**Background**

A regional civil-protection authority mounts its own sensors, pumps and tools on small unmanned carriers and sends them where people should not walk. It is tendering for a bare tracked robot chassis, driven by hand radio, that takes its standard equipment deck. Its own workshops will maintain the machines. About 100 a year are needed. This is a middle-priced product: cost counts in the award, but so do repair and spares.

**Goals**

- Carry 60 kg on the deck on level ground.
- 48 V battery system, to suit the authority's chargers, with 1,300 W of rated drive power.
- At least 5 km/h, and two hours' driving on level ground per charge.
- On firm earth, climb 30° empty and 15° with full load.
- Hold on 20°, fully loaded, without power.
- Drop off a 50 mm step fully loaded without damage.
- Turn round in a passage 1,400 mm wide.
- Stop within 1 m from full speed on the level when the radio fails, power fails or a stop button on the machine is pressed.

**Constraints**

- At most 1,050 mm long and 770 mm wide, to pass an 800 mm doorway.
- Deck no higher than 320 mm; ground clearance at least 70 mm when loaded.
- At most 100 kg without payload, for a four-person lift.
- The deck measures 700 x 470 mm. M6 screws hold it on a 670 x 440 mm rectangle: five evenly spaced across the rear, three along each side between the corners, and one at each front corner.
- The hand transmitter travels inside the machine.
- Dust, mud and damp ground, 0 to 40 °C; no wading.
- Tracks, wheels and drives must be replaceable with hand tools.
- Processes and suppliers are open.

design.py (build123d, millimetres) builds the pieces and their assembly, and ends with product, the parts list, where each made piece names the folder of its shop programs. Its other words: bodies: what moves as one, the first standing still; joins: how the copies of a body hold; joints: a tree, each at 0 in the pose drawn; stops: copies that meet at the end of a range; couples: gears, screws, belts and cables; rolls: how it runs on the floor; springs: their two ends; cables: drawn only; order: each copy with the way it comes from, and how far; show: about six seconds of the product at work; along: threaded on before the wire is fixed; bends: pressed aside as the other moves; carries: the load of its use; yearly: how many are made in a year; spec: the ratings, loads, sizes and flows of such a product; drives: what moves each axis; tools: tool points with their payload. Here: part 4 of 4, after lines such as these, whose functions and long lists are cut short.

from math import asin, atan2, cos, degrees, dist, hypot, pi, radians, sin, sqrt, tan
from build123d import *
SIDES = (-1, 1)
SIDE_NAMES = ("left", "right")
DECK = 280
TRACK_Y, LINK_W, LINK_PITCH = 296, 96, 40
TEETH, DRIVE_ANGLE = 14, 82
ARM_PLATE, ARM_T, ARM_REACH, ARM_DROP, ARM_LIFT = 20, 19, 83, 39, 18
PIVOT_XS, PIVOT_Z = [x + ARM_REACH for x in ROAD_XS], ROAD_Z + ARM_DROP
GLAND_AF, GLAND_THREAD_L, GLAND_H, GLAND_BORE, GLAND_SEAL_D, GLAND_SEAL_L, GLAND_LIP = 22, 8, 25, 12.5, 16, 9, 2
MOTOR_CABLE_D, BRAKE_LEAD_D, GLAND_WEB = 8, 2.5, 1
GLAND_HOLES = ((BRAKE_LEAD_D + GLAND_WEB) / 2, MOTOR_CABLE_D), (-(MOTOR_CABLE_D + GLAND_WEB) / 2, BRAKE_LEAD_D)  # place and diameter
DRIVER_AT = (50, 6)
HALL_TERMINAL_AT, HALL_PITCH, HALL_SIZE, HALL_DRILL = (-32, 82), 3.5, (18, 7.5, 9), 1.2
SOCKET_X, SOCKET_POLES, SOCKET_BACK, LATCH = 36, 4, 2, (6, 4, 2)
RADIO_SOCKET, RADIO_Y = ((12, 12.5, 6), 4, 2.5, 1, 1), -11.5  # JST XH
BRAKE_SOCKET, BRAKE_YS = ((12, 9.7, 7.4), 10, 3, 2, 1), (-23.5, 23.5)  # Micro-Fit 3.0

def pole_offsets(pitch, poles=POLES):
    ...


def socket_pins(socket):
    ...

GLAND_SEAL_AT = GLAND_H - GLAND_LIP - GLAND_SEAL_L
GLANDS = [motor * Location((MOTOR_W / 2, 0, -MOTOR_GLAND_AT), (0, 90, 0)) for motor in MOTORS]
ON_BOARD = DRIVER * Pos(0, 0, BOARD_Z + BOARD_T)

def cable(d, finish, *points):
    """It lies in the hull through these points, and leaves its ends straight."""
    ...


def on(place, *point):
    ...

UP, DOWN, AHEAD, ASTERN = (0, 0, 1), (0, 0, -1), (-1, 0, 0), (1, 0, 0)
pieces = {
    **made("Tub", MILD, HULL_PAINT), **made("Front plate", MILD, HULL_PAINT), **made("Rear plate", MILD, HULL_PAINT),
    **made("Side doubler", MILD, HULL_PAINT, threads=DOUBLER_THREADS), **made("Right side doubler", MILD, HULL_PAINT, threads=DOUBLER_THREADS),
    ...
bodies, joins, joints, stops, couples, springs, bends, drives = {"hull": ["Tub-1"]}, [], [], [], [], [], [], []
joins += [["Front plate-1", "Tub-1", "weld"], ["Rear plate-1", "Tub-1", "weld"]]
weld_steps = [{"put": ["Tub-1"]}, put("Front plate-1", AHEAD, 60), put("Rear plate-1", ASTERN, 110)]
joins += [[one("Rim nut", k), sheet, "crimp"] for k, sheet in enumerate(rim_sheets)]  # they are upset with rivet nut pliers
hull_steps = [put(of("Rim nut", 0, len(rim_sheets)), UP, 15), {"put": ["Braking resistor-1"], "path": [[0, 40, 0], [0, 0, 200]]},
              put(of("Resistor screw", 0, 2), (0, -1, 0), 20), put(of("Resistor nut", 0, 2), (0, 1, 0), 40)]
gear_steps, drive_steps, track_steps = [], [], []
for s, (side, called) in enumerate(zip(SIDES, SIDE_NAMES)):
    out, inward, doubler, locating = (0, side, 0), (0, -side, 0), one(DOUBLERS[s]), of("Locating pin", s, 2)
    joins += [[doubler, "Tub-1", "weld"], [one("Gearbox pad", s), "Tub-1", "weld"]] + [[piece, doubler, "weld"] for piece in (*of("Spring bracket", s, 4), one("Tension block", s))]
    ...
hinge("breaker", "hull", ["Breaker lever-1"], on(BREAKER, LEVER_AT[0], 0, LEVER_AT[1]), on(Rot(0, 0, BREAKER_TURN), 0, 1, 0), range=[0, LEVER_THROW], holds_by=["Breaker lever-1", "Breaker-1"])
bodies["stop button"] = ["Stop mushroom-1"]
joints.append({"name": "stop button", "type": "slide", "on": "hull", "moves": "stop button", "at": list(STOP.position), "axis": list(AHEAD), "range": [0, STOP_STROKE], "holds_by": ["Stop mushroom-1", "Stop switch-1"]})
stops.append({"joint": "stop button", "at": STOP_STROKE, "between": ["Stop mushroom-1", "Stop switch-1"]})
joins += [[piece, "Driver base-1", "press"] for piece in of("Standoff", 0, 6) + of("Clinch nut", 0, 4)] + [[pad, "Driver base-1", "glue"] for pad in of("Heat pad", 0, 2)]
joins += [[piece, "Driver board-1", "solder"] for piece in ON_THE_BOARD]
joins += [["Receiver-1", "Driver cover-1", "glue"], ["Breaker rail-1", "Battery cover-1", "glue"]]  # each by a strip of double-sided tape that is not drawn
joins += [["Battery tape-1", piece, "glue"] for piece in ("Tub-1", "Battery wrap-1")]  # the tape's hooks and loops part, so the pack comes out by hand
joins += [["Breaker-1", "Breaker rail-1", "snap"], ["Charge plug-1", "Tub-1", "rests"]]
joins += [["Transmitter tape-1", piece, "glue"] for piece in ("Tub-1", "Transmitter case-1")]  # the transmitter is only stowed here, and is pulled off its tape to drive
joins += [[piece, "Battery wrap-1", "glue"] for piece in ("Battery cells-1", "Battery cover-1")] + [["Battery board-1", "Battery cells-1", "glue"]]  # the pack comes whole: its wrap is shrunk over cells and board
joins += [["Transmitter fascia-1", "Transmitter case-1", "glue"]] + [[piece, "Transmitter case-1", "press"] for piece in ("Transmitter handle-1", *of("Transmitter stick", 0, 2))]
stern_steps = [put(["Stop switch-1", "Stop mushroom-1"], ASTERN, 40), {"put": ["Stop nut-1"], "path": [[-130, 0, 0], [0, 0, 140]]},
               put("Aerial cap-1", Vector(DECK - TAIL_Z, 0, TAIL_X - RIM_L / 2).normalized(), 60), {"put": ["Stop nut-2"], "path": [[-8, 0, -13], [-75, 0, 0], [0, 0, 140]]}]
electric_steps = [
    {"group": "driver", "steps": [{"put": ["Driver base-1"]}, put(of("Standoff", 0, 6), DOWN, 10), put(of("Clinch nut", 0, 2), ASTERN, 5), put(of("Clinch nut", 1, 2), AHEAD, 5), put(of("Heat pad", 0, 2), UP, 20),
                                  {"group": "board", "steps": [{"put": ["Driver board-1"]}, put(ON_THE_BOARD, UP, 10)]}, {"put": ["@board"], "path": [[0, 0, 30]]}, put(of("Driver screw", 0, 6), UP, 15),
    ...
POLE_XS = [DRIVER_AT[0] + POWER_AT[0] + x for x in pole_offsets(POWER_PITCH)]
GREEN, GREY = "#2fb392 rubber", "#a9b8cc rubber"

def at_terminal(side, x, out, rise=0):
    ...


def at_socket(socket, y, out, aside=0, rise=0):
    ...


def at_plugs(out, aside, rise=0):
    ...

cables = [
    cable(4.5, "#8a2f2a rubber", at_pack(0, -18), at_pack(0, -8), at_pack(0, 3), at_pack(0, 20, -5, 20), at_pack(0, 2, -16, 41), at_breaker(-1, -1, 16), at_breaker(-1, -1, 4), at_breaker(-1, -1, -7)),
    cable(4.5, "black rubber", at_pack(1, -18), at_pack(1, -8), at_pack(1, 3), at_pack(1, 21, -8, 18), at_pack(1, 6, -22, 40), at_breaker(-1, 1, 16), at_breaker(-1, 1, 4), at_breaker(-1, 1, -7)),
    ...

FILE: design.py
cables += [cable(1.5, colour, at_plugs(0, aside), at_plugs(6, aside), at_socket(RADIO_SOCKET, RADIO_Y, 34, 12 + aside, 19), *[at_socket(RADIO_SOCKET, RADIO_Y, out, pin) for out in (14, 6, 0)])
           for colour, aside, (_, pin) in zip(("white rubber", "red rubber", "#2f6fd8 rubber", "yellow rubber"), pole_offsets(5, SOCKET_POLES), socket_pins(RADIO_SOCKET))]
for side, brake_y, gland in zip(SIDES, BRAKE_YS, GLANDS):
    def spot(x, y, z):
        return x, DRIVER_AT[1] + side * y, z

    sheath_end = [spot(79, 85, 140), spot(73, 94, 139)]
    thick, thin = [[on(gland, x, 0, z) for z in (-GLAND_THREAD_L - 5, GLAND_SEAL_AT, GLAND_H, GLAND_H + 4)] for x, _ in GLAND_HOLES]
    cables.append(cable(BRAKE_LEAD_D, "black rubber", *thin, (186, side * 44, 192), (204, side * 20, 140), (216, side * 8, 106), (196, side * 14, 99),
                        at_socket(BRAKE_SOCKET, brake_y, 50, rise=-5), *[at_socket(BRAKE_SOCKET, brake_y, out) for out in (10, 0)]))
    cables.append(cable(MOTOR_CABLE_D, GREY, *thick, spot(166, 30, 184), spot(147, 24, 162), spot(121, 37, 148), spot(97, 62, 142), *sheath_end))
    cables += [cable(2.7, colour, *sheath_end, spot(x + 3, 115, 125), at_terminal(side, x, 18), at_terminal(side, x, 8), at_terminal(side, x, 2))
               for colour, x in zip(("#2f6fd8 rubber", "#e0642c rubber", "red rubber"), POLE_XS[2:])]
    hall = [on(ON_BOARD, HALL_TERMINAL_AT[0], side * (HALL_TERMINAL_AT[1] + out), HALL_SIZE[2] / 3) for out in (14, 6, 1)]
    cables.append(cable(2.2, "black rubber", *sheath_end, spot(55, 113, 128), spot(28, 112, 114), *hall))

SPROCKET_TURN = 360 / (TEETH * LINK_PITCH)
ARMS = [[f"{called} arm {n + 1}" for called in SIDE_NAMES] for n in range(len(PIVOT_XS))]


def travel(distance, spin=0):
    """Both tracks run that far forward, and spin runs them against each other."""
    return {"roll": distance, "left track": -(distance - spin) * SPROCKET_TURN, "right track": -(distance + spin) * SPROCKET_TURN}


def lifted(*stations):
    return {arm: ARM_LIFT * (n in stations) for n, pair in enumerate(ARMS) for arm in pair}


product = {
    "name": "Tracked robot chassis", "yearly": 100, "pieces": pieces, "bodies": bodies, "joins": joins, "joints": joints, "stops": stops, "couples": couples, "springs": springs, "bends": bends,
    "drives": drives, "cables": cables, "order": weld_steps + hull_steps + gear_steps + stern_steps + drive_steps + track_steps + electric_steps,
    "tools": [{"on": "Tub-1", "at": [0, 0, DECK], "payload_kg": 60}],
    "carries": [{"on": ["Tub-1"], "newtons": 600}],
    "rolls": {"along": list(AHEAD), "wheels": []},
    "show": [
             {"move": travel(250), "seconds": 1.2},
             *[{"move": {**travel(350 + 100 * n), **lifted(3 - n)}, "seconds": 0.4, "steady": True} for n in range(5)],
             {"move": travel(750, 450), "seconds": 1.4}, {"move": travel(0, 450), "seconds": 1.8}],
    "spec": {"grams": 75000,
             "size": [950, 690, 295], "volts": 48, "watts": 1300, "loads": [{"joint": drive["joint"], "newton_metres": drive["peak"]} for drive in drives]},
}
